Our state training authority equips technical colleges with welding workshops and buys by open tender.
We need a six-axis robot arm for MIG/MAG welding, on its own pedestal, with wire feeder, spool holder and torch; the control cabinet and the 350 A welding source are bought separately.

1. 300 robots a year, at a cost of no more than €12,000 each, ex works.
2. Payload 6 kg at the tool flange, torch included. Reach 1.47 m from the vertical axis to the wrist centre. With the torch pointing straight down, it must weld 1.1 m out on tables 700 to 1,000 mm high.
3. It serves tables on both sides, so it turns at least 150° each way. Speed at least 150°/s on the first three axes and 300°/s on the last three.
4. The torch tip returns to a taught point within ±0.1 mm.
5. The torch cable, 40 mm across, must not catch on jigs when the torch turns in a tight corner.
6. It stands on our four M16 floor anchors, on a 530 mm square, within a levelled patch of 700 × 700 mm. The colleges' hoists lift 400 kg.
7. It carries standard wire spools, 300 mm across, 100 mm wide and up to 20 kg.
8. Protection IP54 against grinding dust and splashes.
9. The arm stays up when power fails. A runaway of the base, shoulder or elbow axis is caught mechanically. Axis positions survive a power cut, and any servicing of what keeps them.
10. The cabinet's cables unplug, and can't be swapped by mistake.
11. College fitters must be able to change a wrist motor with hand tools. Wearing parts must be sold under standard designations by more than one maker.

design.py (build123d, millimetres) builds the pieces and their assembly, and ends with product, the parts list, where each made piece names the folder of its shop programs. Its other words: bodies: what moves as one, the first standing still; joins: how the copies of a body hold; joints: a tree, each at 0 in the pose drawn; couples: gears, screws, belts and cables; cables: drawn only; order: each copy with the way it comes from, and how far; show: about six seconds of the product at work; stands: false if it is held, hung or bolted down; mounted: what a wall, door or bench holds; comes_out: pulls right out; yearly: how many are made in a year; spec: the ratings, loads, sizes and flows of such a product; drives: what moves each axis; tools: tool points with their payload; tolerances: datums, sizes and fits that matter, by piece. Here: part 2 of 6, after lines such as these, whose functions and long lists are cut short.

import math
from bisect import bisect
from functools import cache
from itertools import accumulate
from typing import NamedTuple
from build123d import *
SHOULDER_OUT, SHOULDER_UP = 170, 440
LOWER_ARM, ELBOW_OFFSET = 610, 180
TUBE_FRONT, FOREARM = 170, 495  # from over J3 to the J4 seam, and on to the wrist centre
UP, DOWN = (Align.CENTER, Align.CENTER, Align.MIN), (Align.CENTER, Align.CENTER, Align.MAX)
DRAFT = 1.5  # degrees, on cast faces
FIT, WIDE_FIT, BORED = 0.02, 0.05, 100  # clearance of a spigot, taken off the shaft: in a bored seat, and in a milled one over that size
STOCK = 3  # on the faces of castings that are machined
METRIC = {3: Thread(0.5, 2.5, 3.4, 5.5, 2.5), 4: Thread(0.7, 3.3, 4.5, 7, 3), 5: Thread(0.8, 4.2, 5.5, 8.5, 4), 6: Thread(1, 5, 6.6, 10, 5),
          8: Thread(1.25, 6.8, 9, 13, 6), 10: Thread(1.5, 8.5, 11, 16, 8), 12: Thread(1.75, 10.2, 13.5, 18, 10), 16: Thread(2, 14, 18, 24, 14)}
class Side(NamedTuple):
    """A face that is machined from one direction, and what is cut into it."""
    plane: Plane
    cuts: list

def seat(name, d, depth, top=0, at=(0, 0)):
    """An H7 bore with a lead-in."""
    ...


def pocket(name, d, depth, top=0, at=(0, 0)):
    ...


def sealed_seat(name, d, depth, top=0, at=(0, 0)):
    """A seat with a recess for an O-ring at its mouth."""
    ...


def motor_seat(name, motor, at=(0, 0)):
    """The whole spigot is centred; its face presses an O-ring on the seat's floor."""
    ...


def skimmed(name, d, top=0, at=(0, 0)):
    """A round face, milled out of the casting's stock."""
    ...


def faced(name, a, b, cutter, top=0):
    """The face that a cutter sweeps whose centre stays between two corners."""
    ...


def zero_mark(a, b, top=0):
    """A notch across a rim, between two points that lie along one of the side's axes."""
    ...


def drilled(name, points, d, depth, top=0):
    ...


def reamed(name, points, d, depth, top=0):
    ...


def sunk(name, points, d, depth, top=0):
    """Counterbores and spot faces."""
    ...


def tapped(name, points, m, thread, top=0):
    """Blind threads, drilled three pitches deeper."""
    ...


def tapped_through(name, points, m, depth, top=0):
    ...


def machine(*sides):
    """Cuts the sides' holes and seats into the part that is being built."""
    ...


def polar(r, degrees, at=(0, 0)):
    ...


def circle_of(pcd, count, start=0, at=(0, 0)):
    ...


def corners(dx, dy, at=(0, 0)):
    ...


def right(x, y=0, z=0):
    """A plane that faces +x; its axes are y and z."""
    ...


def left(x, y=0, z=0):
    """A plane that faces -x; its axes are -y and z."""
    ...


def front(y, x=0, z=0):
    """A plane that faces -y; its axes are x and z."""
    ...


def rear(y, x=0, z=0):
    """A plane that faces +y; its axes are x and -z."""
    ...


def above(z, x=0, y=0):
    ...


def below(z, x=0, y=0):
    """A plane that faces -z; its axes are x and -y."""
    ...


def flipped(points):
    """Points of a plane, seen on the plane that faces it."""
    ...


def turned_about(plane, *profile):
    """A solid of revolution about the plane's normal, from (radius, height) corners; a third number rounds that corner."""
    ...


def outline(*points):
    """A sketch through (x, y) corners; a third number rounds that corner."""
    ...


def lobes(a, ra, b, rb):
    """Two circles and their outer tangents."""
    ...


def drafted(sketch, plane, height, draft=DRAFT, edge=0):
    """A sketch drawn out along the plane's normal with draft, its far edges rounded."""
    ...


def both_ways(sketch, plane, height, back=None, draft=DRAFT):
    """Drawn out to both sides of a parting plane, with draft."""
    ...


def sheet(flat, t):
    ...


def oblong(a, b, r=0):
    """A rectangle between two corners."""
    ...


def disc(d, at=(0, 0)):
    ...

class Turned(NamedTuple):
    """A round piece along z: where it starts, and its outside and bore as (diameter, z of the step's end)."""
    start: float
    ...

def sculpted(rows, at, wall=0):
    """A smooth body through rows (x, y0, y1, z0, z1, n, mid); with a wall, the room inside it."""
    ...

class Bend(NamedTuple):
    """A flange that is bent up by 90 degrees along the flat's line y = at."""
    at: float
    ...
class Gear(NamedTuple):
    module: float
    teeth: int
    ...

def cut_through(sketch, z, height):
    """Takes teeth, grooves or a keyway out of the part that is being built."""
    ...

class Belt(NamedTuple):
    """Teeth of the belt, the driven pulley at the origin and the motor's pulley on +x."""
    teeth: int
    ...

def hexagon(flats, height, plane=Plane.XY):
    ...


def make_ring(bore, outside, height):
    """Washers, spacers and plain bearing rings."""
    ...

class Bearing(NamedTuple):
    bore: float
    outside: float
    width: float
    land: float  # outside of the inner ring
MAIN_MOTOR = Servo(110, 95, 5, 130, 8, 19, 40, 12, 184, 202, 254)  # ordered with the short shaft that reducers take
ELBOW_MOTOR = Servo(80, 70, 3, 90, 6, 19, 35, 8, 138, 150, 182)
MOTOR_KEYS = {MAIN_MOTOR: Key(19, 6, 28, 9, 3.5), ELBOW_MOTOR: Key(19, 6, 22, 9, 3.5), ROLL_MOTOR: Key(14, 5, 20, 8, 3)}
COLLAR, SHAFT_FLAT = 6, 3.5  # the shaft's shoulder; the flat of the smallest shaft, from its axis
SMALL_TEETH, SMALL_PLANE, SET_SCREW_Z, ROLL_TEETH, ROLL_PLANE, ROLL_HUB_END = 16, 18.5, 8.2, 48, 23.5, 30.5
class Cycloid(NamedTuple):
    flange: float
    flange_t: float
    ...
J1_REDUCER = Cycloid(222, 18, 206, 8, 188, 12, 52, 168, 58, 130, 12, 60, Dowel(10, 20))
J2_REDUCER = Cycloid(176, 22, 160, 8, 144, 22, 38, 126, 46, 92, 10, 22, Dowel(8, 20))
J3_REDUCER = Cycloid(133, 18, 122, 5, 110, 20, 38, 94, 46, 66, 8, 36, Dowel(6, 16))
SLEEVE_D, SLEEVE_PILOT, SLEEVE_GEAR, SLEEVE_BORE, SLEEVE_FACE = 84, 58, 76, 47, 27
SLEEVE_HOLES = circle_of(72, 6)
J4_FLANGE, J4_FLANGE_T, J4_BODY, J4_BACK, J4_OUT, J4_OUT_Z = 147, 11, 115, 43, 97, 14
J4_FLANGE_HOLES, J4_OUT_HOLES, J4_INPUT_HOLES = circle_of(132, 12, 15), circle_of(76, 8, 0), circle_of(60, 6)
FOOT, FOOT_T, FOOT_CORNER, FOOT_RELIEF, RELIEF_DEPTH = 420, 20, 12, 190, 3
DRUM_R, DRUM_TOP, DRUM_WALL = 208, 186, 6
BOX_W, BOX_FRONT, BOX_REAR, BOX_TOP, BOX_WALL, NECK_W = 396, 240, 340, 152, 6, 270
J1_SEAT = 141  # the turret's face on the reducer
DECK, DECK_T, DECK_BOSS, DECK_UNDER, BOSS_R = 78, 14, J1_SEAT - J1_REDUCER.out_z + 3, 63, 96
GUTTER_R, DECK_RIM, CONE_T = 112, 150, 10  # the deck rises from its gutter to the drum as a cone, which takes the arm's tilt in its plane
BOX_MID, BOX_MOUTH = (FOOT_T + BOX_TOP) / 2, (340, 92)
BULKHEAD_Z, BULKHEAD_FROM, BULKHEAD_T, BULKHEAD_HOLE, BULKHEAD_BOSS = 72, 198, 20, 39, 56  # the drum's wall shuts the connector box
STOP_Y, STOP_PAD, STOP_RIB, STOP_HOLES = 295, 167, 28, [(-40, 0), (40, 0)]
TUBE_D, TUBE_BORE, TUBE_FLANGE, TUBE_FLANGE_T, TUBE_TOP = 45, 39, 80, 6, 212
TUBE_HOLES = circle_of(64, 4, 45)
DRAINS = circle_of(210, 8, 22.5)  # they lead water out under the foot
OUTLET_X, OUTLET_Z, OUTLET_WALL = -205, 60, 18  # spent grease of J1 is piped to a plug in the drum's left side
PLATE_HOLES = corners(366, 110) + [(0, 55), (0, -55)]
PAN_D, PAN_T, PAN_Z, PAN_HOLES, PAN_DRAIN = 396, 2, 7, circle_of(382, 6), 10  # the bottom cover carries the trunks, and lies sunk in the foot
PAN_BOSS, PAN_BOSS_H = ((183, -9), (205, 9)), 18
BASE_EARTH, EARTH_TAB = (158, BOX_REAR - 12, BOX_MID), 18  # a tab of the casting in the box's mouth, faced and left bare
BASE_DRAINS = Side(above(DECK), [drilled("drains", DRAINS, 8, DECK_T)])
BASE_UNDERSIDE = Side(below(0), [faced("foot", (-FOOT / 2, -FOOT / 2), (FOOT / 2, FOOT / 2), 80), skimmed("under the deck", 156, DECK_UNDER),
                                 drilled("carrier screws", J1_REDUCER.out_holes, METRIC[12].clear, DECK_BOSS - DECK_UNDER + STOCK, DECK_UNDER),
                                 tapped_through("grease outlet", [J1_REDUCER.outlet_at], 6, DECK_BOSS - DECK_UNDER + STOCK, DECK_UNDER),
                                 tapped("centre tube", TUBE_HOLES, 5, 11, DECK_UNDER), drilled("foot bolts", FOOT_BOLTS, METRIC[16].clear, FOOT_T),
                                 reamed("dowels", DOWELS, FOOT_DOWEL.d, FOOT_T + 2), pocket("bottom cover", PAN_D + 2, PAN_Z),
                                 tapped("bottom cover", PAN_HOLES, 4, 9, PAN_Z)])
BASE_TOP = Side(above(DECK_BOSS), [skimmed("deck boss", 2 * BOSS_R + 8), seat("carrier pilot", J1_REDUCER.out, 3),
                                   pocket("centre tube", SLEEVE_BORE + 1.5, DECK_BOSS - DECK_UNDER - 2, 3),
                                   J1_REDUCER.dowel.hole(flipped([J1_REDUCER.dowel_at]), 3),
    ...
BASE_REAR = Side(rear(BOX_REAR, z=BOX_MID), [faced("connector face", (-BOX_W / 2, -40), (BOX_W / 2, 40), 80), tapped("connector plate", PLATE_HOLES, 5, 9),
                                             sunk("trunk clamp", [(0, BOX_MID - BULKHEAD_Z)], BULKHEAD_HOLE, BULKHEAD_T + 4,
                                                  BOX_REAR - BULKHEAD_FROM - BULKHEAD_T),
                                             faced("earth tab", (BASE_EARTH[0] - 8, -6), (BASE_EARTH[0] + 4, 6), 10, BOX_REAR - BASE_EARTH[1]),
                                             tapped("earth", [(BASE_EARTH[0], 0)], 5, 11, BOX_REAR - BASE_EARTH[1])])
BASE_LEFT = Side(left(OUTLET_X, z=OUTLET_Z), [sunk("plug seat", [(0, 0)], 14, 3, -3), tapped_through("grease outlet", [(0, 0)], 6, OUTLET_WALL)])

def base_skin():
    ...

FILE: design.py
@cache
def base_room():
    """Under the deck, and behind the bulkhead the neck and the connector box."""
    inner, under, (mouth_w, mouth_h) = DRUM_R - DRUM_WALL - 1, DECK - DECK_T, BOX_MOUTH
    low, high, bulkhead = FOOT_T + BOX_WALL, BOX_TOP - BOX_WALL, rear(BULKHEAD_FROM, z=BULKHEAD_Z)
    rise = math.atan2(DECK_RIM - DECK, inner - 4 - GUTTER_R)
    drop = CONE_T / math.cos(rise)
    with BuildPart() as part:
        add(drafted(oblong((9 - NECK_W / 2, low), (NECK_W / 2 - 9, high - 16), 5), front(BOX_FRONT + 20), BOX_FRONT - 130, 0))
        Cylinder(DRUM_R - 1, DRUM_TOP, align=UP, mode=Mode.SUBTRACT)
        add(drafted(disc(BULKHEAD_BOSS), bulkhead, BULKHEAD_T, 3), mode=Mode.SUBTRACT)
        add(turned_about(above(0), (0, -STOCK - 1), (inner, -STOCK - 1), (inner - 4, DECK_RIM - drop, 6),
                         (GUTTER_R + (drop - DECK_T) / math.tan(rise) + 2, under, 10), (BOSS_R - 6, under), (BOSS_R - 18, DECK_UNDER - STOCK),
                         (0, DECK_UNDER - STOCK)))
        add(drafted(disc(20), right(OUTLET_X, z=OUTLET_Z), OUTLET_WALL, 3), mode=Mode.SUBTRACT)
        add(drafted(disc(BULKHEAD_HOLE - 2 * STOCK), bulkhead.offset(-4), BULKHEAD_T + 8, 0))
        add(drafted(oblong((9 - BOX_W / 2, low), (BOX_W / 2 - 9, high), 5), front(BOX_REAR - 14), BOX_REAR - BOX_FRONT - 23, 0))
        for x, _ in STOP_HOLES:
            add(drafted(disc(STOP_RIB, (x, STOP_Y)), above(high + 1), -13, 5), mode=Mode.SUBTRACT)
        add(drafted(oblong((-mouth_w / 2, BOX_MID - mouth_h / 2), (mouth_w / 2, BOX_MID + mouth_h / 2), 10), front(BOX_REAR + STOCK + 1), 24, 0))
        add(turned_about(above(0), (0, 0), (15, 0), (13, DECK_BOSS + STOCK + 1), (0, DECK_BOSS + STOCK + 1)))
        x, y, z = BASE_EARTH
        add(drafted(oblong((x - EARTH_TAB / 2, z - EARTH_TAB / 2), (BOX_W / 2, z + EARTH_TAB / 2), 4), front(y + STOCK), STOCK + EARTH_TAB), mode=Mode.SUBTRACT)
        with PolarLocations(0, len(PAN_HOLES)):
            add(drafted(oblong(*PAN_BOSS, 5), above(PAN_Z - STOCK + 0.5), PAN_BOSS_H, 3), mode=Mode.SUBTRACT)
    return part.part


@cache
def base_casting():
    with BuildPart() as part:
        add(base_skin())
        add(base_room(), mode=Mode.SUBTRACT)
    return part.part


def make_base():
    with BuildPart() as part:
        add(base_casting())
        machine(BASE_DRAINS, BASE_UNDERSIDE, BASE_TOP, BASE_REAR, BASE_LEFT)
    return part.part


def bottom_cover_flat():
    """A hole under each of the deck's drains lets water and grit fall through."""
    with BuildSketch() as sketch:
        Circle(PAN_D / 2)
        with Locations(*PAN_HOLES):
            Circle(METRIC[4].clear / 2, mode=Mode.SUBTRACT)
        with Locations(*DRAINS):
            Circle(PAN_DRAIN / 2, mode=Mode.SUBTRACT)
    return sketch.sketch


def make_bottom_cover():
    return sheet(bottom_cover_flat(), PAN_T)


# In an overrun the stop screw bends the soft tongue aside: 22 kN over 12 mm take up the 260 J of J1, and the block is renewed
STOP_T, STOP_FOOT, STOP_TONGUE, STOP_REACH = 20, (116, 44), 32, 87
STOP_BLOCK_TOP = Side(above(STOP_T), [drilled("screws", STOP_HOLES, METRIC[12].clear, STOP_T)])


def stop_block_flat():
    (w, h), t = (size / 2 for size in STOP_FOOT), STOP_TONGUE / 2
    half = [(w, h, 8), (w, -h, 8), (t, -h, 6), (t, -STOP_REACH, 3)]
    return outline(*half, *[(-x, *rest) for x, *rest in half[::-1]])


def make_stop_block():
    with BuildPart() as part:
        add(sheet(stop_block_flat(), STOP_T))
        machine(STOP_BLOCK_TOP)
    return part.part


TUBE_RING, TUBE_RING_Z, TUBE_RING_GROOVE = 44, 24, 2.7  # the O-ring in the carrier's bore, squeezed by a quarter
CENTRE_TUBE = Turned(-TUBE_FLANGE_T, [(TUBE_FLANGE, 0), (SLEEVE_BORE - FIT, TUBE_RING_Z + 3.5), (TUBE_D - FIT, TUBE_TOP - DECK_UNDER)],
                     [(TUBE_BORE, TUBE_TOP - DECK_UNDER)], 0.8)
TUBE_FLANGE_SIDE = Side(below(-TUBE_FLANGE_T), [drilled("screws", TUBE_HOLES, METRIC[5].clear, TUBE_FLANGE_T)])


def make_centre_tube():
    with BuildPart() as part:
        add(CENTRE_TUBE.solid())
        with Locations((0, 0, TUBE_RING_Z - TUBE_RING_GROOVE / 2)):
            add(make_ring(TUBE_RING, TUBE_FLANGE, TUBE_RING_GROOVE), mode=Mode.SUBTRACT)
        machine(TUBE_FLANGE_SIDE)
    return part.part


TRUNKS = [(17, 8.5, 0), (15, -9, 0), (4, 0, 13)]  # power, signal and earth: diameter and place in the bundle
TUBE_BUSH = (35, TUBE_BORE + 0.05, 14, 47, 2)  # in both mouths of the centre tube, for the trunks to turn in
FITTING_D, FITTING_LENGTH, FITTING_THREAD, GREASE_TUBE = 12, 18, 6, 6


def make_trunk_clamp():
    """A split rubber plug that grips the cables and seals them in the bulkhead."""
    with BuildPart() as part:
        add(Turned(0, [(BULKHEAD_HOLE + 2.4, BULKHEAD_T)], edge=2).solid())
        for d, x, y in TRUNKS:
            with Locations((x, y)):
                Hole(d / 2)
    return part.part


def make_grease_fitting():
    """A push-in fitting on its stud."""
    with BuildPart() as part:
        add(Turned(-FITTING_THREAD, [(6, 0), (FITTING_D - 1, FITTING_LENGTH - 2), (FITTING_D - 2, FITTING_LENGTH)]).solid())
        add(hexagon(FITTING_D, 6))
        Hole(1.5)
    return part.part


# Connector plate: z points out of the box, y down
CONNECTOR_T, CONNECTOR_PLATE = 3, (386, 126)


class Housing(NamedTuple):
    """A heavy-duty connector: its place, and the lengths of its flange, cut-out, screw pitch and hood."""
    at: tuple
    flange: float
    cutout: float
    pitch: float
    hood: float

    @property
    def holes(self):
        return corners(self.pitch, 32)

    @property
    def gland_end(self):
        return self.hood / 2 + GLAND_LENGTH


POWER, SIGNAL = Housing((75, -26), 140, 112, 130, 120), Housing((53, 26), 113, 86, 103, 93.5)  # sizes 24B and 16B: neither plug fits the other's socket
HOUSING_W, CUTOUT_W, SOCKET_FLANGE_T, HOOD_TOP, GLAND_Z, GLAND_LENGTH = 43, 35, 6, 96, 68, 45
BOARD, BOARD_T, BOARD_AT, SPACER = (90, 70), 1.6, (-100, 0), 5
BOARD_HOLES, HOLDER_PEGS = corners(80, 60), [(11.25, 5), (11.25, -17), (-35.25, 17), (-35.25, -5)]
EARTH_AT = (-25, -25)
BATTERY_WINDOW, BATTERY_LID, BATTERY_LID_HOLES = (96, 76), (120, 100), corners(108, 88)  # the board comes out with its own lid, on a slack lead
CONNECTOR_TAPS = Side(above(CONNECTOR_T), [tapped_through("battery lid", [(BOARD_AT[0] + x, BOARD_AT[1] + y) for x, y in BATTERY_LID_HOLES], 4, CONNECTOR_T)])
BATTERY_LID_TAPS = Side(above(CONNECTOR_T), [tapped_through("board", BOARD_HOLES, 3, CONNECTOR_T)])


def connector_flat():
    with BuildSketch() as sketch:
        RectangleRounded(*CONNECTOR_PLATE, 4)
        for h in (POWER, SIGNAL):
            with Locations(h.at):
                RectangleRounded(h.cutout, CUTOUT_W, 2, mode=Mode.SUBTRACT)
                with Locations(*h.holes):
                    Circle(METRIC[4].clear / 2, mode=Mode.SUBTRACT)
        with Locations(*PLATE_HOLES, EARTH_AT):
            Circle(METRIC[5].clear / 2, mode=Mode.SUBTRACT)
        with Locations(BOARD_AT):
            RectangleRounded(*BATTERY_WINDOW, 4, mode=Mode.SUBTRACT)
    return sketch.sketch


def make_connector_plate():
    with BuildPart() as part:
        add(sheet(connector_flat(), CONNECTOR_T))
        machine(CONNECTOR_TAPS)
    return part.part


def battery_lid_flat():
    with BuildSketch() as sketch:
        RectangleRounded(*BATTERY_LID, 6)
        with Locations(*BATTERY_LID_HOLES):
            Circle(METRIC[4].clear / 2, mode=Mode.SUBTRACT)
    return sketch.sketch


def make_battery_lid():
    with BuildPart() as part:
        add(sheet(battery_lid_flat(), CONNECTOR_T))
        machine(BATTERY_LID_TAPS)
    return part.part


def make_socket(h):
    """Bulkhead housing with its insert."""
    with BuildPart() as part:
        with BuildSketch():
            RectangleRounded(h.flange, HOUSING_W, 4)
            with Locations(*h.holes):
                Circle(2, mode=Mode.SUBTRACT)
        extrude(amount=SOCKET_FLANGE_T)
        with BuildSketch():
            RectangleRounded(h.hood, HOUSING_W, 5)
        extrude(amount=28)
        with BuildSketch():
            RectangleRounded(h.cutout - 8, CUTOUT_W - 3, 2)
        extrude(amount=-14)
    return part.part


def make_hood(h):
    """With its locking lever and a side gland."""
    with BuildPart() as part:
        with BuildSketch(above(28)):
            RectangleRounded(h.hood, HOUSING_W, 5)
        extrude(amount=HOOD_TOP - 28)
        fillet(part.faces().sort_by(Axis.Z)[-1].edges(), 4)
        with Locations(*[(x, y, 30) for x, y in corners(h.hood / 2, HOUSING_W + 3)]):
            Box(14, 3, 30)
        add(turned_about(right(h.hood / 2, z=GLAND_Z), (0, 0), (12, 0), (12, 4), (14, 4), (14, 20), (13, 20), (13, 26), (15, 26), (15, GLAND_LENGTH, 4),
                         (0, GLAND_LENGTH)))
    return part.part


def make_battery_board():
    with BuildPart() as part:
        with BuildSketch():
            Rectangle(*BOARD)
            with Locations(*BOARD_HOLES):
                Circle(1.6, mode=Mode.SUBTRACT)
            with Locations(*HOLDER_PEGS):
                Circle(1.3, mode=Mode.SUBTRACT)
        extrude(amount=BOARD_T)
    return part.part


# ---------------------------------------------------------------- J1 gears
CENTRE_GEAR, J1_PINION = Gear(1.5, 86), Gear(1.5, 26)
J1_MOTOR_ANGLE, J1_MOTOR_Z = 60, 207
J1_MOTOR = polar(CENTRE_GEAR.module * (CENTRE_GEAR.teeth + J1_PINION.teeth) / 2, J1_MOTOR_ANGLE)
GEAR_FACE, GEAR_SUNK, PINION_TEETH_FROM, PINION_END = 18, 6, 19, 41
CENTRE_BLANK = Turned(0, [(CENTRE_GEAR.tip, GEAR_FACE)], [(SLEEVE_PILOT, GEAR_FACE)])
CENTRE_GEAR_TOP = Side(above(GEAR_FACE), [drilled("screws", SLEEVE_HOLES, METRIC[5].clear, GEAR_FACE), sunk("screw heads", SLEEVE_HOLES, 10, GEAR_SUNK)])
PINION_BLANK = Turned(COLLAR, [(30, PINION_TEETH_FROM), (J1_PINION.tip, PINION_END)], [(MAIN_MOTOR.shaft, PINION_END)])


def make_centre_gear():
    with BuildPart() as part:
        add(CENTRE_BLANK.solid())
        cut_through(CENTRE_GEAR.gaps(), 0, GEAR_FACE)
        machine(CENTRE_GEAR_TOP)
    return part.part


def make_j1_pinion():
    with BuildPart() as part:
        add(PINION_BLANK.solid())
        cut_through(J1_PINION.gaps(), PINION_TEETH_FROM, PINION_END - PINION_TEETH_FROM)
        cut_through(MOTOR_KEYS[MAIN_MOTOR].keyway(), 0, PINION_END)
    return part.part


# ---------------------------------------------------------------- Turret, in the base's frame
BOWL_R, BOWL_LOW, BOWL_WALL, CHIN = 220, 189, 7, 270
FLOOR_UNDER, FLOOR, TURRET_BOSS, GEAR_ROOM_R, GEAR_ROOM_TOP = 197, 205, 116, 88, 189
CHIN_ROWS = [(BOWL_LOW, 0), (215, 0), (250, 0.05), (290, 0.2), (330, 0.42), (370, 0.66), (400, 0.82), (425, 0.88)]  # height, and the share of the way out to the chin
CHEEK_R, CHEEK_LEFT, CHEEK_RIGHT, J2_MOTOR_X, RECESS_R, CHEEK_WALL = 100, -95, -2, -14, 90, 20
J2_CENTRE, HOOD_TAIL = (-SHOULDER_OUT, SHOULDER_UP), (120, 270)
HARNESS_HOLE, HARNESS_CORNER, LINER_T = ((-112, 222), (14, 290)), 25, 2.5  # lined with rubber
J2_PIN, J2_PIN_R, J2_PIN_ANGLE, J2_PIN_DEPTH, J2_PIN_BOSS = (40, 140), 125, -88, 60, 64  # the stop of J2, which the arm's two buffers meet
J2_PIN_AT = polar(J2_PIN_R, J2_PIN_ANGLE)
PAD_X, PAD_WALL, BRACKET_HOLES = 226, 15, corners(110, 52, (28, 248))
LUG_Y, LUG_R, LUG_TOP = -221, 13.5, 240
JUNCTION_AT, JUNCTION, JUNCTION_HOLES, JUNCTION_FLOOR = (131, -68), (80, 105, 75), [(-31, 44), (31, -44)], 5
HOSE_X, HOSE_HOLES = 124, [(154, 12), (154, 42)]
J1_PLUGS, J2_PLUGS = [(60, -24), (46, -54)], [(0, 62), (0, -62)]  # grease inlet and vent; the outlets lie beyond the reducers
TURRET_EARTH, CLIP_AT, CLIP_REACH, CLIP_T, CLIP_SPACER, HARNESS_D = (92, -6), (54, -88), 25, 1.5, 15, 32
CLIP_RISE = CLIP_T + HARNESS_D / 2
# The glands of the junction box: their places on it, and their cables' sizes
GLANDS = {"harness": (left(-JUNCTION[0] / 2, CLIP_AT[1] - JUNCTION_AT[1], CLIP_SPACER + CLIP_RISE), HARNESS_D),
          "J1 power": (left(-JUNCTION[0] / 2, 28, 22), 11), "J2 power": (above(JUNCTION[2], 18, -8), 11),
          "J1 encoder": (above(JUNCTION[2], 20, 28), 8), "J2 encoder": (above(JUNCTION[2], 12, -34), 8),
          "power trunk": (above(JUNCTION[2], -16, 18), TRUNKS[0][0]), "signal trunk": (above(JUNCTION[2], -18, -16), TRUNKS[1][0])}
GLAND_HEIGHT = 22
FLOOR_T = J1_MOTOR_Z - FLOOR_UNDER

TURRET_UNDERSIDE = Side(below(J1_SEAT), [skimmed("reducer face", 2 * TURRET_BOSS + 6), *sealed_seat("J1 reducer", J1_REDUCER.body, J1_REDUCER.pilot + 1),
                                         tapped("J1 reducer", J1_REDUCER.holes, 8, 15), sunk("stop screw seat", [(0, -LUG_Y)], 28, 2, BOWL_LOW - J1_SEAT - 1),
                                         tapped("stop screw", [(0, -LUG_Y)], 16, 29, BOWL_LOW - J1_SEAT + 1),
                                         zero_mark((-BOWL_R, 0), (BOWL_WALL - BOWL_R, 0), BOWL_LOW - J1_SEAT)])
TURRET_TOP = Side(above(J1_MOTOR_Z), [skimmed("motor face", 164, at=J1_MOTOR), faced("junction pad", (44, -116), (163, 22), 20),
                                      faced("bracket pad", (124, -14), (166, 52), 20), motor_seat("J1 motor", MAIN_MOTOR, J1_MOTOR),
                                      pocket("pinion room", 48, 45, 6, J1_MOTOR), pocket("seal mouth", 66, 2), seat("shaft seal", 62, 9, 2),
                                      pocket("centre tube", 50, 9, 11), tapped("J1 motor", circle_of(MAIN_MOTOR.pcd, 4, J1_MOTOR_ANGLE + 45, J1_MOTOR), 8, 12),
                                      tapped_through("grease plugs", J1_PLUGS, 6, J1_MOTOR_Z - GEAR_ROOM_TOP),
                                      tapped("junction box", [(JUNCTION_AT[0] + u, JUNCTION_AT[1] + v) for u, v in JUNCTION_HOLES], 5, 12),
                                      tapped_through("hose bracket", HOSE_HOLES, 6, FLOOR_T), tapped("earth", [TURRET_EARTH], 5, 10),
                                      tapped_through("harness clip", [(CLIP_AT[0], CLIP_AT[1] - CLIP_REACH)], 6, FLOOR_T)])
TURRET_LEFT = Side(left(CHEEK_LEFT, *J2_CENTRE), [skimmed("reducer face", 2 * CHEEK_R + 2), *sealed_seat("J2 reducer", J2_REDUCER.body, J2_REDUCER.pilot + 1),
                                                  tapped("J2 reducer", J2_REDUCER.holes, 8, 16), zero_mark((-CHEEK_R, 0), (10 - CHEEK_R, 0)),
                                                  skimmed("stop boss", J2_PIN[0] + 14, at=(-J2_PIN_AT[0], J2_PIN_AT[1])),
                                                  seat("stop pin", J2_PIN[0], J2_PIN_DEPTH, at=(-J2_PIN_AT[0], J2_PIN_AT[1]))])
TURRET_RIGHT = Side(right(J2_MOTOR_X, *J2_CENTRE), [skimmed("motor face", 157), motor_seat("J2 motor", MAIN_MOTOR),
                                                    tapped("J2 motor", MAIN_MOTOR.holes, 8, 12), tapped_through("grease plugs", J2_PLUGS, 6, CHEEK_WALL)])
TURRET_PAD = Side(right(PAD_X), [faced("bracket pad", (-50, 222), (152, 305), 50), tapped_through("spool bracket", BRACKET_HOLES, 8, PAD_WALL + 2)])


def bowl(wall=0):
    """Round at the foot; higher up, its front swells into a chin under the shoulder."""
    rings = []
    for z, share in CHIN_ROWS:
        points = []
        for off in range(-180, 180, 6):  # degrees from the front, toward +x
            near = min(1, max(0, 1 - (off + 2) / 26), max(0, 1 + (off + 19) / 24))
            swell = share * near * near * (3 - 2 * near) * (CHIN / math.cos(math.radians(off)) - BOWL_R) if near else 0
            points.append((*polar(BOWL_R - wall + swell, off - 90), z))
        rings.append(Wire([Edge.make_spline(points, periodic=True, parameters=list(range(len(points) + 1)))]))
    return Solid.make_loft(rings)


@cache
def turret_cheek():
    """The barrel of J2, and the hood that falls from it to the rear."""
    width = CHEEK_RIGHT - CHEEK_LEFT + STOCK
    with BuildPart() as part:
        add(drafted(lobes(J2_CENTRE, CHEEK_R + 1, HOOD_TAIL, 51), right(CHEEK_RIGHT), -width))
        fillet(part.faces().sort_by(Axis.X)[-1].edges(), 4)
        with BuildSketch(right(CHEEK_LEFT + 8)):
            add(lobes(J2_CENTRE, CHEEK_R - 10, HOOD_TAIL, 40))
            add(oblong((-SHOULDER_OUT, FLOOR), (HOOD_TAIL[0] + 20, 290)))
            add(outline((-SHOULDER_OUT, 280), (HOOD_TAIL[0], 280), J2_CENTRE))
            add(disc(2 * CHEEK_R - 4, J2_CENTRE), mode=Mode.SUBTRACT)
        extrude(amount=width, mode=Mode.SUBTRACT)
        add(sheet(outline((20, -72), (-58, -42, 45), (-80, 200), (20, 200)), 600), mode=Mode.SUBTRACT)
        add(drafted(outline((-188, FLOOR - 1), (188, FLOOR - 1), (186, 236), (160, 300), (-SHOULDER_OUT, SHOULDER_UP), (-212, 352)), right(CHEEK_LEFT + 8),
                    -8 - STOCK, 3))
    return part.part


@cache
def turret_casting():
    with BuildPart() as part:
        add(bowl())
        with BuildSketch(front(-300)):  # the rim falls to the right and to the rear
            add(outline((-4, 386, 35), (260, 349), (260, 700), (-4, 700)))
        extrude(amount=600, dir=(0, 1, -0.2), mode=Mode.SUBTRACT)
        add(drafted(outline((CHEEK_LEFT - STOCK + 1, 270, 30), (CHEEK_LEFT - STOCK + 1, 700), (-260, 700), (-260, 245)), front(300), 600, 0),
            mode=Mode.SUBTRACT)
        add(drafted(outline((-200, 430), (-150, 430), (-150, 362), (260, 280), (260, 700), (-200, 700)), right(-100), 100, 0), mode=Mode.SUBTRACT)
        add(drafted(outline((-48, 203, 6), (153, 203, 6), (153, 327, 10), (102, 327, 10), (85, 292, 10), (-48, 292, 6)), right(140), PAD_X + STOCK - 140))
        add(drafted(outline((130, 290), (165, 328), (165, 340), (130, 340)), front(200), 300, 0), mode=Mode.SUBTRACT)
        with BuildPart(mode=Mode.PRIVATE) as room:
            add(bowl(BOWL_WALL))
            split(bisect_by=above(FLOOR))
            add(drafted(oblong((100, 0), (PAD_X - PAD_WALL, 144), 8), above(FLOOR + 7), 130, 0))
        add(room.part, mode=Mode.SUBTRACT)
        add(turned_about(above(0), (0, BOWL_LOW - 1), (BOWL_R - BOWL_WALL, BOWL_LOW - 1), (BOWL_R - BOWL_WALL - 1, FLOOR_UNDER, 3), (0, FLOOR_UNDER)),
            mode=Mode.SUBTRACT)
        add(turret_cheek())
        add(drafted(disc(J2_PIN_BOSS, J2_PIN_AT), right(CHEEK_LEFT, *J2_CENTRE), J2_PIN_DEPTH + 6, 2, 4))
        add(turned_about(above(0), (0, J1_SEAT - STOCK), (TURRET_BOSS, J1_SEAT - STOCK), (TURRET_BOSS + 2, FLOOR_UNDER, 5), (TURRET_BOSS + 12, FLOOR_UNDER),
                         (TURRET_BOSS + 12, FLOOR - 1), (0, FLOOR - 1)))
        add(drafted(disc(156, J1_MOTOR), above(FLOOR - 1), GEAR_ROOM_TOP - 1 - FLOOR, 5, 3))
        with BuildSketch(above(FLOOR - 1)):  # pads on the floor
            add(disc(160, J1_MOTOR))
            add(outline((37, 30), (37, -124, 8), (171, -124, 10), (171, 60, 8), (124, 60), (116, 30)))
        extrude(amount=J1_MOTOR_Z + STOCK - FLOOR + 1)
        add(turned_about(above(0, y=LUG_Y), (0, BOWL_LOW), (LUG_R, BOWL_LOW), (LUG_R, LUG_TOP, 6), (0, LUG_TOP)))
        add(turned_about(above(0), (0, J1_SEAT - STOCK), (GEAR_ROOM_R + 1, J1_SEAT - STOCK), (GEAR_ROOM_R - 1, GEAR_ROOM_TOP, 6), (21, GEAR_ROOM_TOP),
                         (20, J1_MOTOR_Z + STOCK), (0, J1_MOTOR_Z + STOCK)),
            mode=Mode.SUBTRACT)
        add(turned_about(right(0, *J2_CENTRE), (0, CHEEK_LEFT - STOCK), (69, CHEEK_LEFT - STOCK), (67, J2_MOTOR_X - CHEEK_WALL, 2),
                         (40, J2_MOTOR_X - CHEEK_WALL), (41, J2_MOTOR_X + STOCK), (RECESS_R - 2, J2_MOTOR_X + STOCK, 4), (RECESS_R, CHEEK_RIGHT + 1),
                         (RECESS_R, 30), (0, 30)),
            mode=Mode.SUBTRACT)
        add(drafted(oblong(*HARNESS_HOLE, HARNESS_CORNER), right(CHEEK_LEFT - STOCK - 1), 16, 3), mode=Mode.SUBTRACT)
    return part.part


def make_turret():
    with BuildPart() as part:
        add(turret_casting())
        machine(TURRET_UNDERSIDE, TURRET_TOP, TURRET_LEFT, TURRET_RIGHT, TURRET_PAD)
    return part.part


def make_turret_liner():
    """An edge strip, glued in the harness's hole."""
    (y0, z0), (y1, z1) = HARNESS_HOLE
    with BuildPart() as part:
        add(drafted(oblong(*HARNESS_HOLE, HARNESS_CORNER), right(CHEEK_LEFT - STOCK - 1), 14, 3))
        add(drafted(oblong((y0 + LINER_T, z0 + LINER_T), (y1 - LINER_T, z1 - LINER_T), HARNESS_CORNER - LINER_T), right(CHEEK_LEFT - STOCK - 1), 14, 3),
            mode=Mode.SUBTRACT)
    return part.part


def make_junction_box():
    """Under its lid every cable ends in a coded plug; its two screws lie in wells outside the seal."""
    with BuildPart() as part:
        with BuildSketch():
            RectangleRounded(*JUNCTION[:2], 8)
        extrude(amount=JUNCTION[2])
        fillet(part.faces().sort_by(Axis.Z)[-1].edges(), 2)
        for plane, d in GLANDS.values():
            add(hexagon(1.15 * d + 9, 5, plane))
            add(turned_about(plane, (0, 0), (0.55 * d + 3.5, 0), (0.55 * d + 3.5, GLAND_HEIGHT, 3), (0, GLAND_HEIGHT)))
        machine(Side(above(JUNCTION[2]), [sunk("wells", JUNCTION_HOLES, 10, JUNCTION[2] - JUNCTION_FLOOR),
                                          drilled("screws", JUNCTION_HOLES, METRIC[5].clear, JUNCTION[2])]))
    return part.part


@cache
def make_harness_clip():
    """A P-clip; the harness runs along x, the foot lies toward -y."""
    with BuildPart() as part:
        with BuildSketch(right(0)):
            with Locations((0, CLIP_RISE)):
                Circle(CLIP_RISE)
            Rectangle(CLIP_REACH + 8, 2 * CLIP_T, align=(Align.MAX, Align.MIN))
            with Locations((0, CLIP_RISE)):
                Circle(HARNESS_D / 2, mode=Mode.SUBTRACT)
        extrude(amount=7.5, both=True)
        with Locations((0, -CLIP_REACH)):
            Hole(METRIC[6].clear / 2)
    return part.part


TIE_W, TIE_T, TIE_HEAD = 4.8, 1.3, (8, 7.9, 5.6)


def make_cable_tie(bundle):
    """Round the y axis, its tail cut flush."""
    r = bundle / 2
    with BuildPart() as tie:
        with Locations((-r - TIE_T / 2, 0, -r - TIE_HEAD[2] / 2)):
            Box(*TIE_HEAD)
            fillet(tie.edges().filter_by(Axis.Z), TIE_HEAD[0] / 5)
            fillet(tie.faces().sort_by(Axis.Z)[0].edges(), TIE_T / 3)
            Box(2 * TIE_T, TIE_W + 0.6, TIE_HEAD[2], mode=Mode.SUBTRACT)
            Box(TIE_T, TIE_W, TIE_HEAD[2])
        with BuildSketch(Plane.XZ):
            for size, mode in ((r + TIE_T, Mode.ADD), (r, Mode.SUBTRACT)):
                Circle(size, mode=mode)
                Rectangle(size, size, align=(Align.MAX, Align.MAX), mode=mode)
        extrude(amount=TIE_W / 2, both=True)
    return tie.part


# ---------------------------------------------------------------- Lower arm: the origin is on J2, z points to J3, y to the rear
ARM_ROWS = [(0, -193, -141, -80, 84, 5, 0), (85, -190, -136, -56, 94, 5, 0), (175, -176, -117, -32, 102, 5, 0), (265, -154, -92, -28, 97, 5, 0),
            (350, -133, -68, -36, 80, 5, 0), (435, -115, -50, -48, 63, 5, 0), (520, -101, -40, -60, 54, 5, 0), (LOWER_ARM, -93, -38, -64, 58, 5, 0)]
ARM_AXES = Plane((0, 0, 0), x_dir=(0, 0, 1), z_dir=(0, 1, 0))
ARM_WALL, ARM_HOLLOW = 8, (100, 495)
J3_SEAT = 8  # the elbow's face on the reducer


class Hub(NamedTuple):
    z: float
    r: float
    carrier: float  # x of the reducer's face
    back: float
    web: float
    recess: float
    reducer: Cycloid

    def inner_side(self):
        r = self.reducer
        return Side(right(self.carrier + 3, z=self.z), [skimmed("hub face", 2 * self.r + 4), seat("carrier pilot", r.out, 3),
                                                        drilled("carrier screws", r.out_holes, METRIC[r.out_screw].clear, self.web + STOCK, 3),
                                                        tapped_through("grease outlet", [r.outlet_at], 6, self.web + STOCK, 3),
                                                        r.dowel.hole([r.dowel_at], 3), zero_mark((self.r - 4, 0), (self.r, 0))])

    def outer_side(self):
        return Side(left(self.carrier - self.web, z=self.z), [sunk("screw seats", [*self.reducer.out_holes, self.reducer.outlet_at],
                                                                   2 * self.reducer.out_screw + 2, 2, -2)])


SHOULDER_HUB = Hub(0, 92, CHEEK_LEFT - J2_REDUCER.out_z, -197, 18, 70, J2_REDUCER)
ELBOW_HUB = Hub(LOWER_ARM, 70, J3_SEAT - J3_REDUCER.out_z, -97, 16, 52, J3_REDUCER)
ARM_WINDOWS, WINDOW_W = [(-148, 36, 168, 100), (-100, 20, 346, 100)], 54  # x of the arm's middle, y, z and length; lined with rubber

SIGHT_HOLE, SIGHT_SIZE = (-115, 34, 288), (48, 28)
CLAMP_PADS = [(-162, -56, 126), (-118, -38, 311)]
CLAMP_HOLES = [(-11, 0), (11, 0)]
BUFFER_AT, BUFFER_D, BUFFER_H = (-22, -12, 520), 20, 12
REAR_BUFFER_Y = 28
# Two polyurethane buffers on lugs of the hub meet the turret's pin 2 degrees beyond the ends of J2. From full speed, with the arm's weight, one takes
# 240 J over 20 mm at 28 kN: 290 MPa in the pin and 130 MPa in the lug. The drive's peak and the weight together give 15 kN
J2_RANGE, J2_OVERRUN, J2_BUFFER_D, J2_BUFFER_H, J2_BUFFER_STUD = (-70, 100), 2, 40, 40, 12
J2_STOP_X, J2_LUG_W, J2_LUG_TIP, J2_LUG_GUSSET, J2_LUG_THREAD = -159, 45, 14, 7, 30
J2_LUGS = [(J2_RANGE[1] + J2_OVERRUN, -14, (-45, 107)), (J2_RANGE[0] - J2_OVERRUN, DRAFT, (75, 82))]  # the arm's lean at contact, the face's slant, the lug's heel
ARM_CLIPS, CLIP_SLANT, ARM_EARTH = [(SHOULDER_HUB.back, 26, 70), (-122, 6, 424)], 20, (SHOULDER_HUB.back + 1, 78, -6)

ARM_FRONT = Side(front(0), [*[cut for x, y, z in CLAMP_PADS for cut in (faced("bracket pad", (x - 16, z - 7), (x + 16, z + 7), 20, y),
                                                                        tapped("bracket", [(x + u, z) for u, _ in CLAMP_HOLES], 6, 9, y))],
                            sunk("buffer seat", [BUFFER_AT[::2]], 22, 2, BUFFER_AT[1] - 2), tapped("buffer", [BUFFER_AT[::2]], 6, 12, BUFFER_AT[1])])
ARM_REAR = Side(rear(0), [sunk("buffer seat", flipped([BUFFER_AT[::2]]), 22, 3, -REAR_BUFFER_Y - 3),
                          tapped("buffer", flipped([BUFFER_AT[::2]]), 6, 12, -REAR_BUFFER_Y)])
(HUB_CLIP_X, HUB_CLIP_Y, HUB_CLIP_Z), (PAD_CLIP_X, PAD_CLIP_Y, PAD_CLIP_Z) = ARM_CLIPS
ARM_OUTSIDE = Side(left(0), [faced("clip seat", (-PAD_CLIP_Y - CLIP_REACH - 4, PAD_CLIP_Z - 4), (8 - PAD_CLIP_Y, PAD_CLIP_Z + 4), 16, PAD_CLIP_X),
                             tapped("clip", [(-PAD_CLIP_Y - CLIP_REACH, PAD_CLIP_Z)], 6, 11, PAD_CLIP_X),
                             tapped("clip", [polar(CLIP_REACH, 180 + CLIP_SLANT, (-HUB_CLIP_Y, HUB_CLIP_Z))], 6, 11, HUB_CLIP_X),
                             faced("earth pad", (-ARM_EARTH[1] - 2, ARM_EARTH[2] - 2), (2 - ARM_EARTH[1], ARM_EARTH[2] + 12), 16, ARM_EARTH[0]),
                             tapped("earth", [(-ARM_EARTH[1], ARM_EARTH[2])], 5, 10, ARM_EARTH[0])])


def stop_face(lean, slant):
    """The seat of the buffer that touches the pin at that lean of the arm."""
    y, z = polar(J2_PIN[0] / 2 + J2_BUFFER_H, 90 + slant, polar(J2_PIN_R, J2_PIN_ANGLE - lean))
    return Plane((J2_STOP_X, y, z), x_dir=(1, 0, 0), z_dir=(0, *polar(1, slant - 90)))


J2_STOPS = [Side(stop_face(lean, slant), [tapped_through("buffer", [(0, 0)], 8, J2_LUG_THREAD)]) for lean, slant, _ in J2_LUGS]


def stop_lug(face, heel):
    """From the buffer's seat, with a gusset on the hub, back to the arm's flank and on to its middle."""
    out, (_, u, v) = math.copysign(1, face.origin.Y * face.y_dir.Y), face.to_local_coords(Vector(J2_STOP_X, 0, 0))
    foot, edge = math.sqrt(SHOULDER_HUB.r ** 2 - v ** 2) - abs(u) + J2_LUG_GUSSET, J2_BUFFER_D / 2 + 3
    root, toe, rim, tip = (tuple(face.from_local_coords((0, out * u, -v)))[1:] for u, v in ((foot - 16, -16), (foot, 0), (edge, 0), (edge, J2_LUG_TIP)))
    shape = outline((0, root[1] - 2), root, (*toe, 5), (*rim, 2), (*tip, 6), heel, (0, heel[1] + 2))
    sides = both_ways(oblong((J2_STOP_X - J2_LUG_W / 2, -50), (J2_STOP_X + J2_LUG_W / 2, 150)), front(0), 160)
    return drafted(shape, right(J2_STOP_X - J2_LUG_W), 2 * J2_LUG_W, 0) & sides


def arm_window(k, inset=0):
    x, y, z, length = ARM_WINDOWS[k]
    w, h = WINDOW_W / 2 - inset, length / 2 - inset
    return drafted(oblong((-y - w, z - h), (-y + w, z + h), 22 - inset), left(x), 50, 0)


@cache
def arm_skin():
    with BuildPart() as part:
        add(sculpted(ARM_ROWS, ARM_AXES))
        for hub in (SHOULDER_HUB, ELBOW_HUB):
            face = hub.carrier + 3 + STOCK
            add(turned_about(right(0, z=hub.z), (0, hub.back), (hub.r, hub.back, 6), (hub.r, face - 5), (hub.r - 3, face), (0, face)))
        for x, y, z in CLAMP_PADS:
            add(drafted(oblong((x - 21, z - 15), (x + 21, z + 15), 6), front(0), STOCK - y))
        x, y, z = BUFFER_AT
        add(both_ways(oblong((x - 30, z - 15), (x + 14, z + 15), 6), front(0), 1 - y, REAR_BUFFER_Y + 2, 3))
        for stop, (*_, heel) in zip(J2_STOPS, J2_LUGS):
            add(stop_lug(stop.plane, heel))
        x, y, z = ARM_CLIPS[1]
        add(both_ways(oblong((x - STOCK, z - 11), (x + 14, z + 11), 4), front(0), 8, y + CLIP_REACH + 10))
    return part.part


@cache
def arm_room():
    """The cable way, with its two windows and the sight hole."""
    with BuildPart() as part:
        add(sculpted(ARM_ROWS, ARM_AXES, ARM_WALL))
        split(bisect_by=above(ARM_HOLLOW[0]))
        split(bisect_by=above(ARM_HOLLOW[1]), keep=Keep.BOTTOM)
        for x, y, z in CLAMP_PADS:
            add(drafted(oblong((x - 30, z - 14), (x + 30, z + 14), 6), front(y + 20), 30, 0), mode=Mode.SUBTRACT)
        x, y, z = ARM_CLIPS[1]
        add(drafted(disc(18, (y + CLIP_REACH, z)), right(x), 19, 3), mode=Mode.SUBTRACT)
        for k in range(len(ARM_WINDOWS)):
            add(arm_window(k))
        x, y, z = SIGHT_HOLE
        with BuildSketch(right(x, y, z)):
            RectangleRounded(*SIGHT_SIZE, 5)
        extrude(amount=45)
    return part.part


@cache
def arm_casting():
    with BuildPart() as part:
        add(arm_skin())
        add(arm_room(), mode=Mode.SUBTRACT)
        for hub in (SHOULDER_HUB, ELBOW_HUB):
            floor = hub.carrier - hub.web - 1
            add(turned_about(right(0, z=hub.z), (0, hub.back - 1), (hub.recess, hub.back - 1), (hub.recess - 2, floor, 5), (0, floor)), mode=Mode.SUBTRACT)
    return part.part


def make_lower_arm():
    with BuildPart() as part:
        add(arm_casting())
        machine(SHOULDER_HUB.inner_side(), ELBOW_HUB.inner_side(), SHOULDER_HUB.outer_side(), ELBOW_HUB.outer_side(), ARM_FRONT, ARM_REAR, ARM_OUTSIDE,
                *J2_STOPS)
    return part.part


def make_window_liner(k):
    """An edge strip, glued in a window of the arm."""
    with BuildPart() as part:
        add(sculpted(ARM_ROWS, ARM_AXES, -1))
        add(arm_window(k), mode=Mode.INTERSECT)
        add(sculpted(ARM_ROWS, ARM_AXES, ARM_WALL + 1), mode=Mode.SUBTRACT)
        add(arm_window(k, LINER_T), mode=Mode.SUBTRACT)
    return part.part


def make_buffer():
    return Turned(-10, [(6, 0), (BUFFER_D, BUFFER_H)], edge=0.8).solid()


def make_j2_buffer():
    """Bonded between two steel discs: one carries the stud, the other meets the pin."""
    return Turned(-J2_BUFFER_STUD, [(8, 0), (J2_BUFFER_D, 3), (J2_BUFFER_D - 1, J2_BUFFER_H - 5), (J2_BUFFER_D, J2_BUFFER_H)], edge=0.8).solid()


# ---------------------------------------------------------------- Cable brackets: the foot lies on z = 0
CLAMP_T, HOSE_T, EYE_D = 5, 6, 44
CLAMP_BEND, CLAMP_EYE = Bend(20, 5, CLAMP_T, 0.38), (-66, 42)  # the eye: outboard, and up the flange
HOSE_BEND, HOSE_EYE = Bend(27, 10, HOSE_T, 0.43), (200, 420)


def cable_bracket_flat():
    x, eye = CLAMP_EYE[0], CLAMP_BEND.flat(CLAMP_EYE[1])
    with BuildSketch() as sketch:
        add(outline((20, -12, 4), (20, 12, 4), (x + 31, 12, 2), (x + 31, eye + 31, 14), (x - 31, eye + 31, 14), (x - 31, -12, 4)))
        with Locations(*CLAMP_HOLES):
            Circle(METRIC[6].clear / 2, mode=Mode.SUBTRACT)
        with Locations((x, eye)):
            Circle(EYE_D / 2, mode=Mode.SUBTRACT)
    return sketch.sketch


def make_cable_bracket():
    return CLAMP_BEND.folded(cable_bracket_flat())


def hose_bracket_flat():
    """x runs to the turret's rear; the screws lie on y = 0."""
    upright = [(58, 370, 14), (176, 386, 8), (254, 366, 3), (238, 396, 10), (250, 418, 8), (214, 456, 10), (164, 462, 10), (148, 428, 10), (-4, 428, 10)]
    with BuildSketch() as sketch:
        add(outline((-4, -12, 4), (58, -12, 4), *[(y, HOSE_BEND.flat(z - J1_MOTOR_Z), r) for y, z, r in upright]))
        with Locations(*[(y, 0) for _, y in HOSE_HOLES]):
            Circle(METRIC[6].clear / 2, mode=Mode.SUBTRACT)
        with Locations((HOSE_EYE[0], HOSE_BEND.flat(HOSE_EYE[1] - J1_MOTOR_Z))):
            Circle(EYE_D / 2, mode=Mode.SUBTRACT)
    return sketch.sketch


def make_hose_bracket():
    return HOSE_BEND.folded(hose_bracket_flat())


# ---------------------------------------------------------------- Elbow housing: the origin is on J3, J4 runs along y above it
ROLL_R, ROLL_REAR, ROLL_ROOM = 88, 8, 80
J3_HOUSING_R, J3_MOTOR_X, J3_WALL = 72, 55, 18
NOSE_ROWS = [(-78, 22, 105, -76, 10), (0, 0, 105, -124, 20), (65, -24, 105, -163, 26), (110, -45, 94, -166, 26),
             (150, -55, 72, -164, 26)]  # z, left, right, front, corner
NOSE_REAR, NOSE_WALL = -42, 7
RIBS, RIB_W, RIB_T, RIB_TOP = (-92, -8), 152, 18, 275
RIB_HOLES = [(x, y) for y in RIBS for x in (-62, 62)]
J4_SEAT, J4_SEAL, J4_BEARING = -32.5, (100, 130, 12), Bearing(100, 125, 13, 108)
J4_BEARING_DEPTH = J4_SEAL[2] + 3 + J4_BEARING.width
J4_BEDDING = 0.1  # the bearing floats in retaining compound, which sets once the shaft is bolted to the reducer and has centred it
J4_PIN, J4_PIN_X, J4_PIN_DEPTH = (12, 40), -116, 19  # the ear screw meets it at 174 degrees each way
GLAND_AT, GLAND_D, GLAND_HOLE, GLAND_T, GLAND_HOLES = (106, -84, 36), 70, 25, 2, circle_of(58, 6, 30)
MOTOR_LEAD, MOTOR_LEAD_APART = 6, 4
SOCKET_X, SOCKET_PAD, SOCKET_T, SOCKET_BACK = -33, ((58, 41), (152, 97)), 3.2, 14  # the pad is seen from the left
SOCKET_WALL = 13  # behind the pad's face, from end to end of the nose and up to the tube
GUSSET_SCREW, GUSSET_HOLES = 10, [(59, -15), (59, 10), (59, 35)]  # behind the J3 motor
J3_PLUGS = [(0, 46.5), (0, -46.5)]  # grease inlet and vent
ELBOW_EARTH = (-10, 77)
SPARE_HOLES = [(97, -141, 94), (101, -144, 70)]  # for a hose clip, shut by two red plugs
FOLD_STOP = 82  # degrees of fold, each way, at which a buffer meets its lug
FOLD_LUG_LENGTH = 38  # the front lug runs into the socket pad
J4_BELT, J4_MOTOR_ANGLE = Belt(113, 60, ROLL_TEETH), 16
CASE_HOLES = circle_of(163, 6)[1:]


class Circular(NamedTuple):
    """A circular connector on a square flange, and its place on the elbow's pad, seen from the left."""
    at: tuple
    flange: float
    pitch: float
    hole: float
    cutout: float
    thread: float
    lead: float
    nut: float
    length: float

    @property
    def holes(self):
        return corners(self.pitch, self.pitch)


# Power and brakes of J3 to J6 take MIL-DTL-5015 size 28, their encoders MIL-DTL-38999 III size 15
ELBOW_POWER = Circular((124, 70), 50.8, 39.7, 3.7, 42.5, 44.45, 1.41, 50, 68)
ELBOW_SIGNAL = Circular((77, 73), 31, 24.6, 3.25, 23.5, 25.4, 2.54, 32.5, 52)
ELBOW_SOCKETS, NUT_FROM, NOSE_END = (ELBOW_POWER, ELBOW_SIGNAL), 8, 18
ELBOW_LEFT = Side(left(J3_SEAT), [skimmed("reducer face", J3_REDUCER.flange + 5), *sealed_seat("J3 reducer", J3_REDUCER.body, J3_REDUCER.pilot + 1),
                                  tapped("J3 reducer", J3_REDUCER.holes, 5, 13), zero_mark((-J3_HOUSING_R - 1, 0), (2 - J3_HOUSING_R, 0)),
                                  faced("earth pad", (-ELBOW_EARTH[0] - 2, ELBOW_EARTH[1] - 1), (-ELBOW_EARTH[0] + 14, ELBOW_EARTH[1] + 1), 10),
                                  tapped("earth", [(-ELBOW_EARTH[0], ELBOW_EARTH[1])], 5, 10),
                                  *[faced(name, *[(u + way * 8, v + way * 8) for (u, v), way in zip(SOCKET_PAD, (0.5, -1))], 16, SOCKET_X - J3_SEAT - over)
                                    for name, over in (("socket room", STOCK + 2), ("socket face", 0))],
                                  *[cut for c in ELBOW_SOCKETS for cut in (pocket("socket", c.cutout, SOCKET_BACK + 4, SOCKET_X - J3_SEAT, c.at),
                                                                           tapped("socket", corners(c.pitch, c.pitch, c.at), 3, 8, SOCKET_X - J3_SEAT))]])
ELBOW_RIGHT = Side(right(J3_MOTOR_X), [skimmed("gland face", GLAND_D + 8, J3_MOTOR_X - GLAND_AT[0], GLAND_AT[1:]),
                                       faced("motor face", (-33, -68), (70, 68), 16), motor_seat("J3 motor", ELBOW_MOTOR),
                                       tapped("J3 motor", ELBOW_MOTOR.holes, 6, 10), tapped_through("grease plugs", J3_PLUGS, 6, J3_WALL),
                                       tapped("gusset", GUSSET_HOLES, GUSSET_SCREW, 17),
                                       *[cut for x, y, z in SPARE_HOLES for cut in (sunk("plug seat", [(y, z)], 10, 5, J3_MOTOR_X - x - 5),
                                                                                    tapped_through("spare hole", [(y, z)], 6, 12, J3_MOTOR_X - x))],
                                       tapped("gland plate", circle_of(58, 6, 30, GLAND_AT[1:]), 4, 8, J3_MOTOR_X - GLAND_AT[0])])
ELBOW_FRONT = Side(front(-TUBE_FRONT, z=ELBOW_OFFSET), [skimmed("front face", 2 * ROLL_R + 4), seat("shaft seal", J4_SEAL[1], J4_SEAL[2] + 1),
                                                        seat("bearing", J4_BEARING.outside + J4_BEDDING, J4_BEARING.width + 2, J4_SEAL[2] + 1),
                                                        skimmed("stop lug", 36, at=(J4_PIN_X, 0)), reamed("stop pin", [(J4_PIN_X, 0)], J4_PIN[0], J4_PIN_DEPTH),
                                                        zero_mark((0, ROLL_R - 5), (0, ROLL_R))])
ELBOW_REAR = Side(rear(ROLL_REAR, z=ELBOW_OFFSET), [skimmed("rear face", 2 * ROLL_R + 4), pocket("reducer room", J4_FLANGE + 2, ROLL_REAR - J4_SEAT),
                                                    seat("J4 reducer", J4_BODY, 21, ROLL_REAR - J4_SEAT),
                                                    tapped("J4 reducer", J4_FLANGE_HOLES, 5, 11, ROLL_REAR - J4_SEAT),
                                                    tapped("belt case", circle_of(163, 6, J4_MOTOR_ANGLE)[1:], 5, 14)])
ELBOW_TOP = Side(above(RIB_TOP), [*[faced("rib", (-RIB_W / 2, y - 1), (RIB_W / 2, y + 1), 32) for y in RIBS], tapped("tool pads", RIB_HOLES, 6, 12)])


def nose(wall=0):
    """The hollow web between J3 and the tube."""
    slope, rings = math.tan(math.radians(DRAFT)), []
    for z, x0, x1, y, r in NOSE_ROWS:
        x0, x1, y0, y1, r = x0 + wall, x1 - wall, y + wall, NOSE_REAR - wall, max(r - wall, 3)
        rings.append(Pos(0, 0, z) * outline((x0, y0, r / 2), (x1, y0 + slope * (x1 - x0), r), (x1, y1 - slope * (x1 - x0), 4), (x0, y1, 4)).wire())
    return Solid.make_loft(rings)


@cache
def elbow_room():
    """The nose and the tube, joined for the forearm's lead."""
    tube = rear(0, z=ELBOW_OFFSET)
    with BuildPart() as part:
        add(nose(NOSE_WALL))
        split(bisect_by=above(-30))
        split(bisect_by=above(135), keep=Keep.BOTTOM)
        add(drafted(disc(2 * J3_HOUSING_R + 9), right(-40), J3_MOTOR_X + 40, 0), mode=Mode.SUBTRACT)
        add(drafted(disc(GLAND_D, GLAND_AT[1:]), right(GLAND_AT[0] - 13), 20, 0), mode=Mode.SUBTRACT)
        split(bisect_by=right(SOCKET_X + SOCKET_WALL))
        add(turned_about(tube, (0, -TUBE_FRONT), (ROLL_R, -TUBE_FRONT), (ROLL_R, -134), (0, -134)), mode=Mode.SUBTRACT)
        add(turned_about(tube, (0, -54), (ROLL_R, -54), (ROLL_R, 0), (0, 0)), mode=Mode.SUBTRACT)
        add(turned_about(tube, (0, -TUBE_FRONT - STOCK), (58.5, -TUBE_FRONT - STOCK), (58.5, -134), (ROLL_ROOM, -134, 8), (ROLL_ROOM, J4_SEAT - 20, 8),
                         (54, J4_SEAT - 20), (54, J4_SEAT + STOCK), (71, J4_SEAT + STOCK, 4), (71, ROLL_REAR + STOCK), (0, ROLL_REAR + STOCK)))
        add(drafted(disc(42, GLAND_AT[1:]), right(GLAND_AT[0] + STOCK), -30, 0))
        for c in ELBOW_SOCKETS:
            add(drafted(disc(c.cutout - 2 * STOCK, c.at), left(SOCKET_X - STOCK), -40, 0))
    return part.part


@cache
def elbow_skin():
    lug = [Vector(BUFFER_AT[1] - BUFFER_H - h, BUFFER_AT[2] - LOWER_ARM + u).rotate(Axis.Z, -FOLD_STOP)
           for u, h in ((-14, 0), (14, 0), (12, FOLD_LUG_LENGTH), (-6, FOLD_LUG_LENGTH))]
    rear_lug = [Vector(REAR_BUFFER_Y + BUFFER_H + h, BUFFER_AT[2] - LOWER_ARM + u).rotate(Axis.Z, FOLD_STOP)
                for u, h in ((-14, 0), (46, 0), (46, 26), (-6, 26))]
    with BuildPart() as part:
        add(nose())
        add(turned_about(rear(0, z=ELBOW_OFFSET), (0, -TUBE_FRONT - STOCK), (ROLL_R, -TUBE_FRONT - STOCK), (ROLL_R + 0.5, ROLL_REAR + STOCK),
                         (0, ROLL_REAR + STOCK)))
        with BuildSketch(mode=Mode.PRIVATE) as housing:
            Circle(J3_HOUSING_R + 1)
            add(outline((-50, 0), (J3_HOUSING_R + 1, 0), (J3_HOUSING_R + 1, 62, 12), (4, 80, 10), (2, 125), (-50, 125)))
        add(drafted(housing.sketch, right(J3_SEAT - STOCK), J3_MOTOR_X - J3_SEAT + 2 * STOCK))
        for y in RIBS:
            add(both_ways(oblong((y - RIB_T / 2 - 2, ELBOW_OFFSET + 25), (y + RIB_T / 2 + 2, RIB_TOP + STOCK + 2)), right(0), RIB_W / 2))
        add(drafted(disc(GLAND_D + 5, GLAND_AT[1:]), right(GLAND_AT[0] - 13), 13 + STOCK, 3))
        add(drafted(oblong(*SOCKET_PAD, 5), left(-2), -2 - SOCKET_X + STOCK))
        add(drafted(outline(*[(-p.X, p.Y, 3) for p in lug]), left(4), 37))
        add(both_ways(outline(*[(p.X, p.Y, 3) for p in rear_lug]), right(0), 30, 33, 1.1))
        add(drafted(oblong((TUBE_FRONT - 27, ELBOW_OFFSET - 14), (TUBE_FRONT + STOCK, ELBOW_OFFSET + 14), 4), left(6 - ROLL_R), 20 - ROLL_R - J4_PIN_X, edge=3))
    return part.part


@cache
def elbow_casting():
    with BuildPart() as part:
        add(elbow_skin())
        add(elbow_room(), mode=Mode.SUBTRACT)
        add(turned_about(right(0), (0, -50), (72, -50), (70, J3_SEAT - STOCK), (52, J3_SEAT - STOCK), (51, J3_MOTOR_X - J3_WALL, 1), (29, J3_MOTOR_X - J3_WALL),
                         (30, J3_MOTOR_X + STOCK), (0, J3_MOTOR_X + STOCK)),
            mode=Mode.SUBTRACT)
    return part.part


def make_elbow_housing():
    with BuildPart() as part:
        add(elbow_casting())
        machine(ELBOW_LEFT, ELBOW_RIGHT, ELBOW_FRONT, ELBOW_REAR, ELBOW_TOP)
    return part.part


def gland_flat():
    with BuildSketch() as sketch:
        Circle(GLAND_D / 2)
        Circle(GLAND_HOLE / 2, mode=Mode.SUBTRACT)
        with Locations(*GLAND_HOLES):
            Circle(METRIC[4].clear / 2, mode=Mode.SUBTRACT)
    return sketch.sketch


def make_gland_plate():
    return sheet(gland_flat(), GLAND_T)


def make_lead_entry():
    """A split rubber insert that seals the gland plate and grips each of the four motor leads."""
    with BuildPart() as part:
        add(Turned(-5, [(GLAND_HOLE + 6, 0), (GLAND_HOLE, GLAND_T), (GLAND_HOLE + 6, GLAND_T + 5)], edge=1).solid())
        with Locations(*corners(2 * MOTOR_LEAD_APART, 2 * MOTOR_LEAD_APART)):
            Hole(MOTOR_LEAD / 2)
    return part.part


def make_blanking_plug():
    with BuildPart() as part:
        add(Turned(-5, [(6, 0), (9, 2)]).solid())
        with Locations((0, 0, 2)):
            Box(10, 1.2, 2, mode=Mode.SUBTRACT)
    return part.part
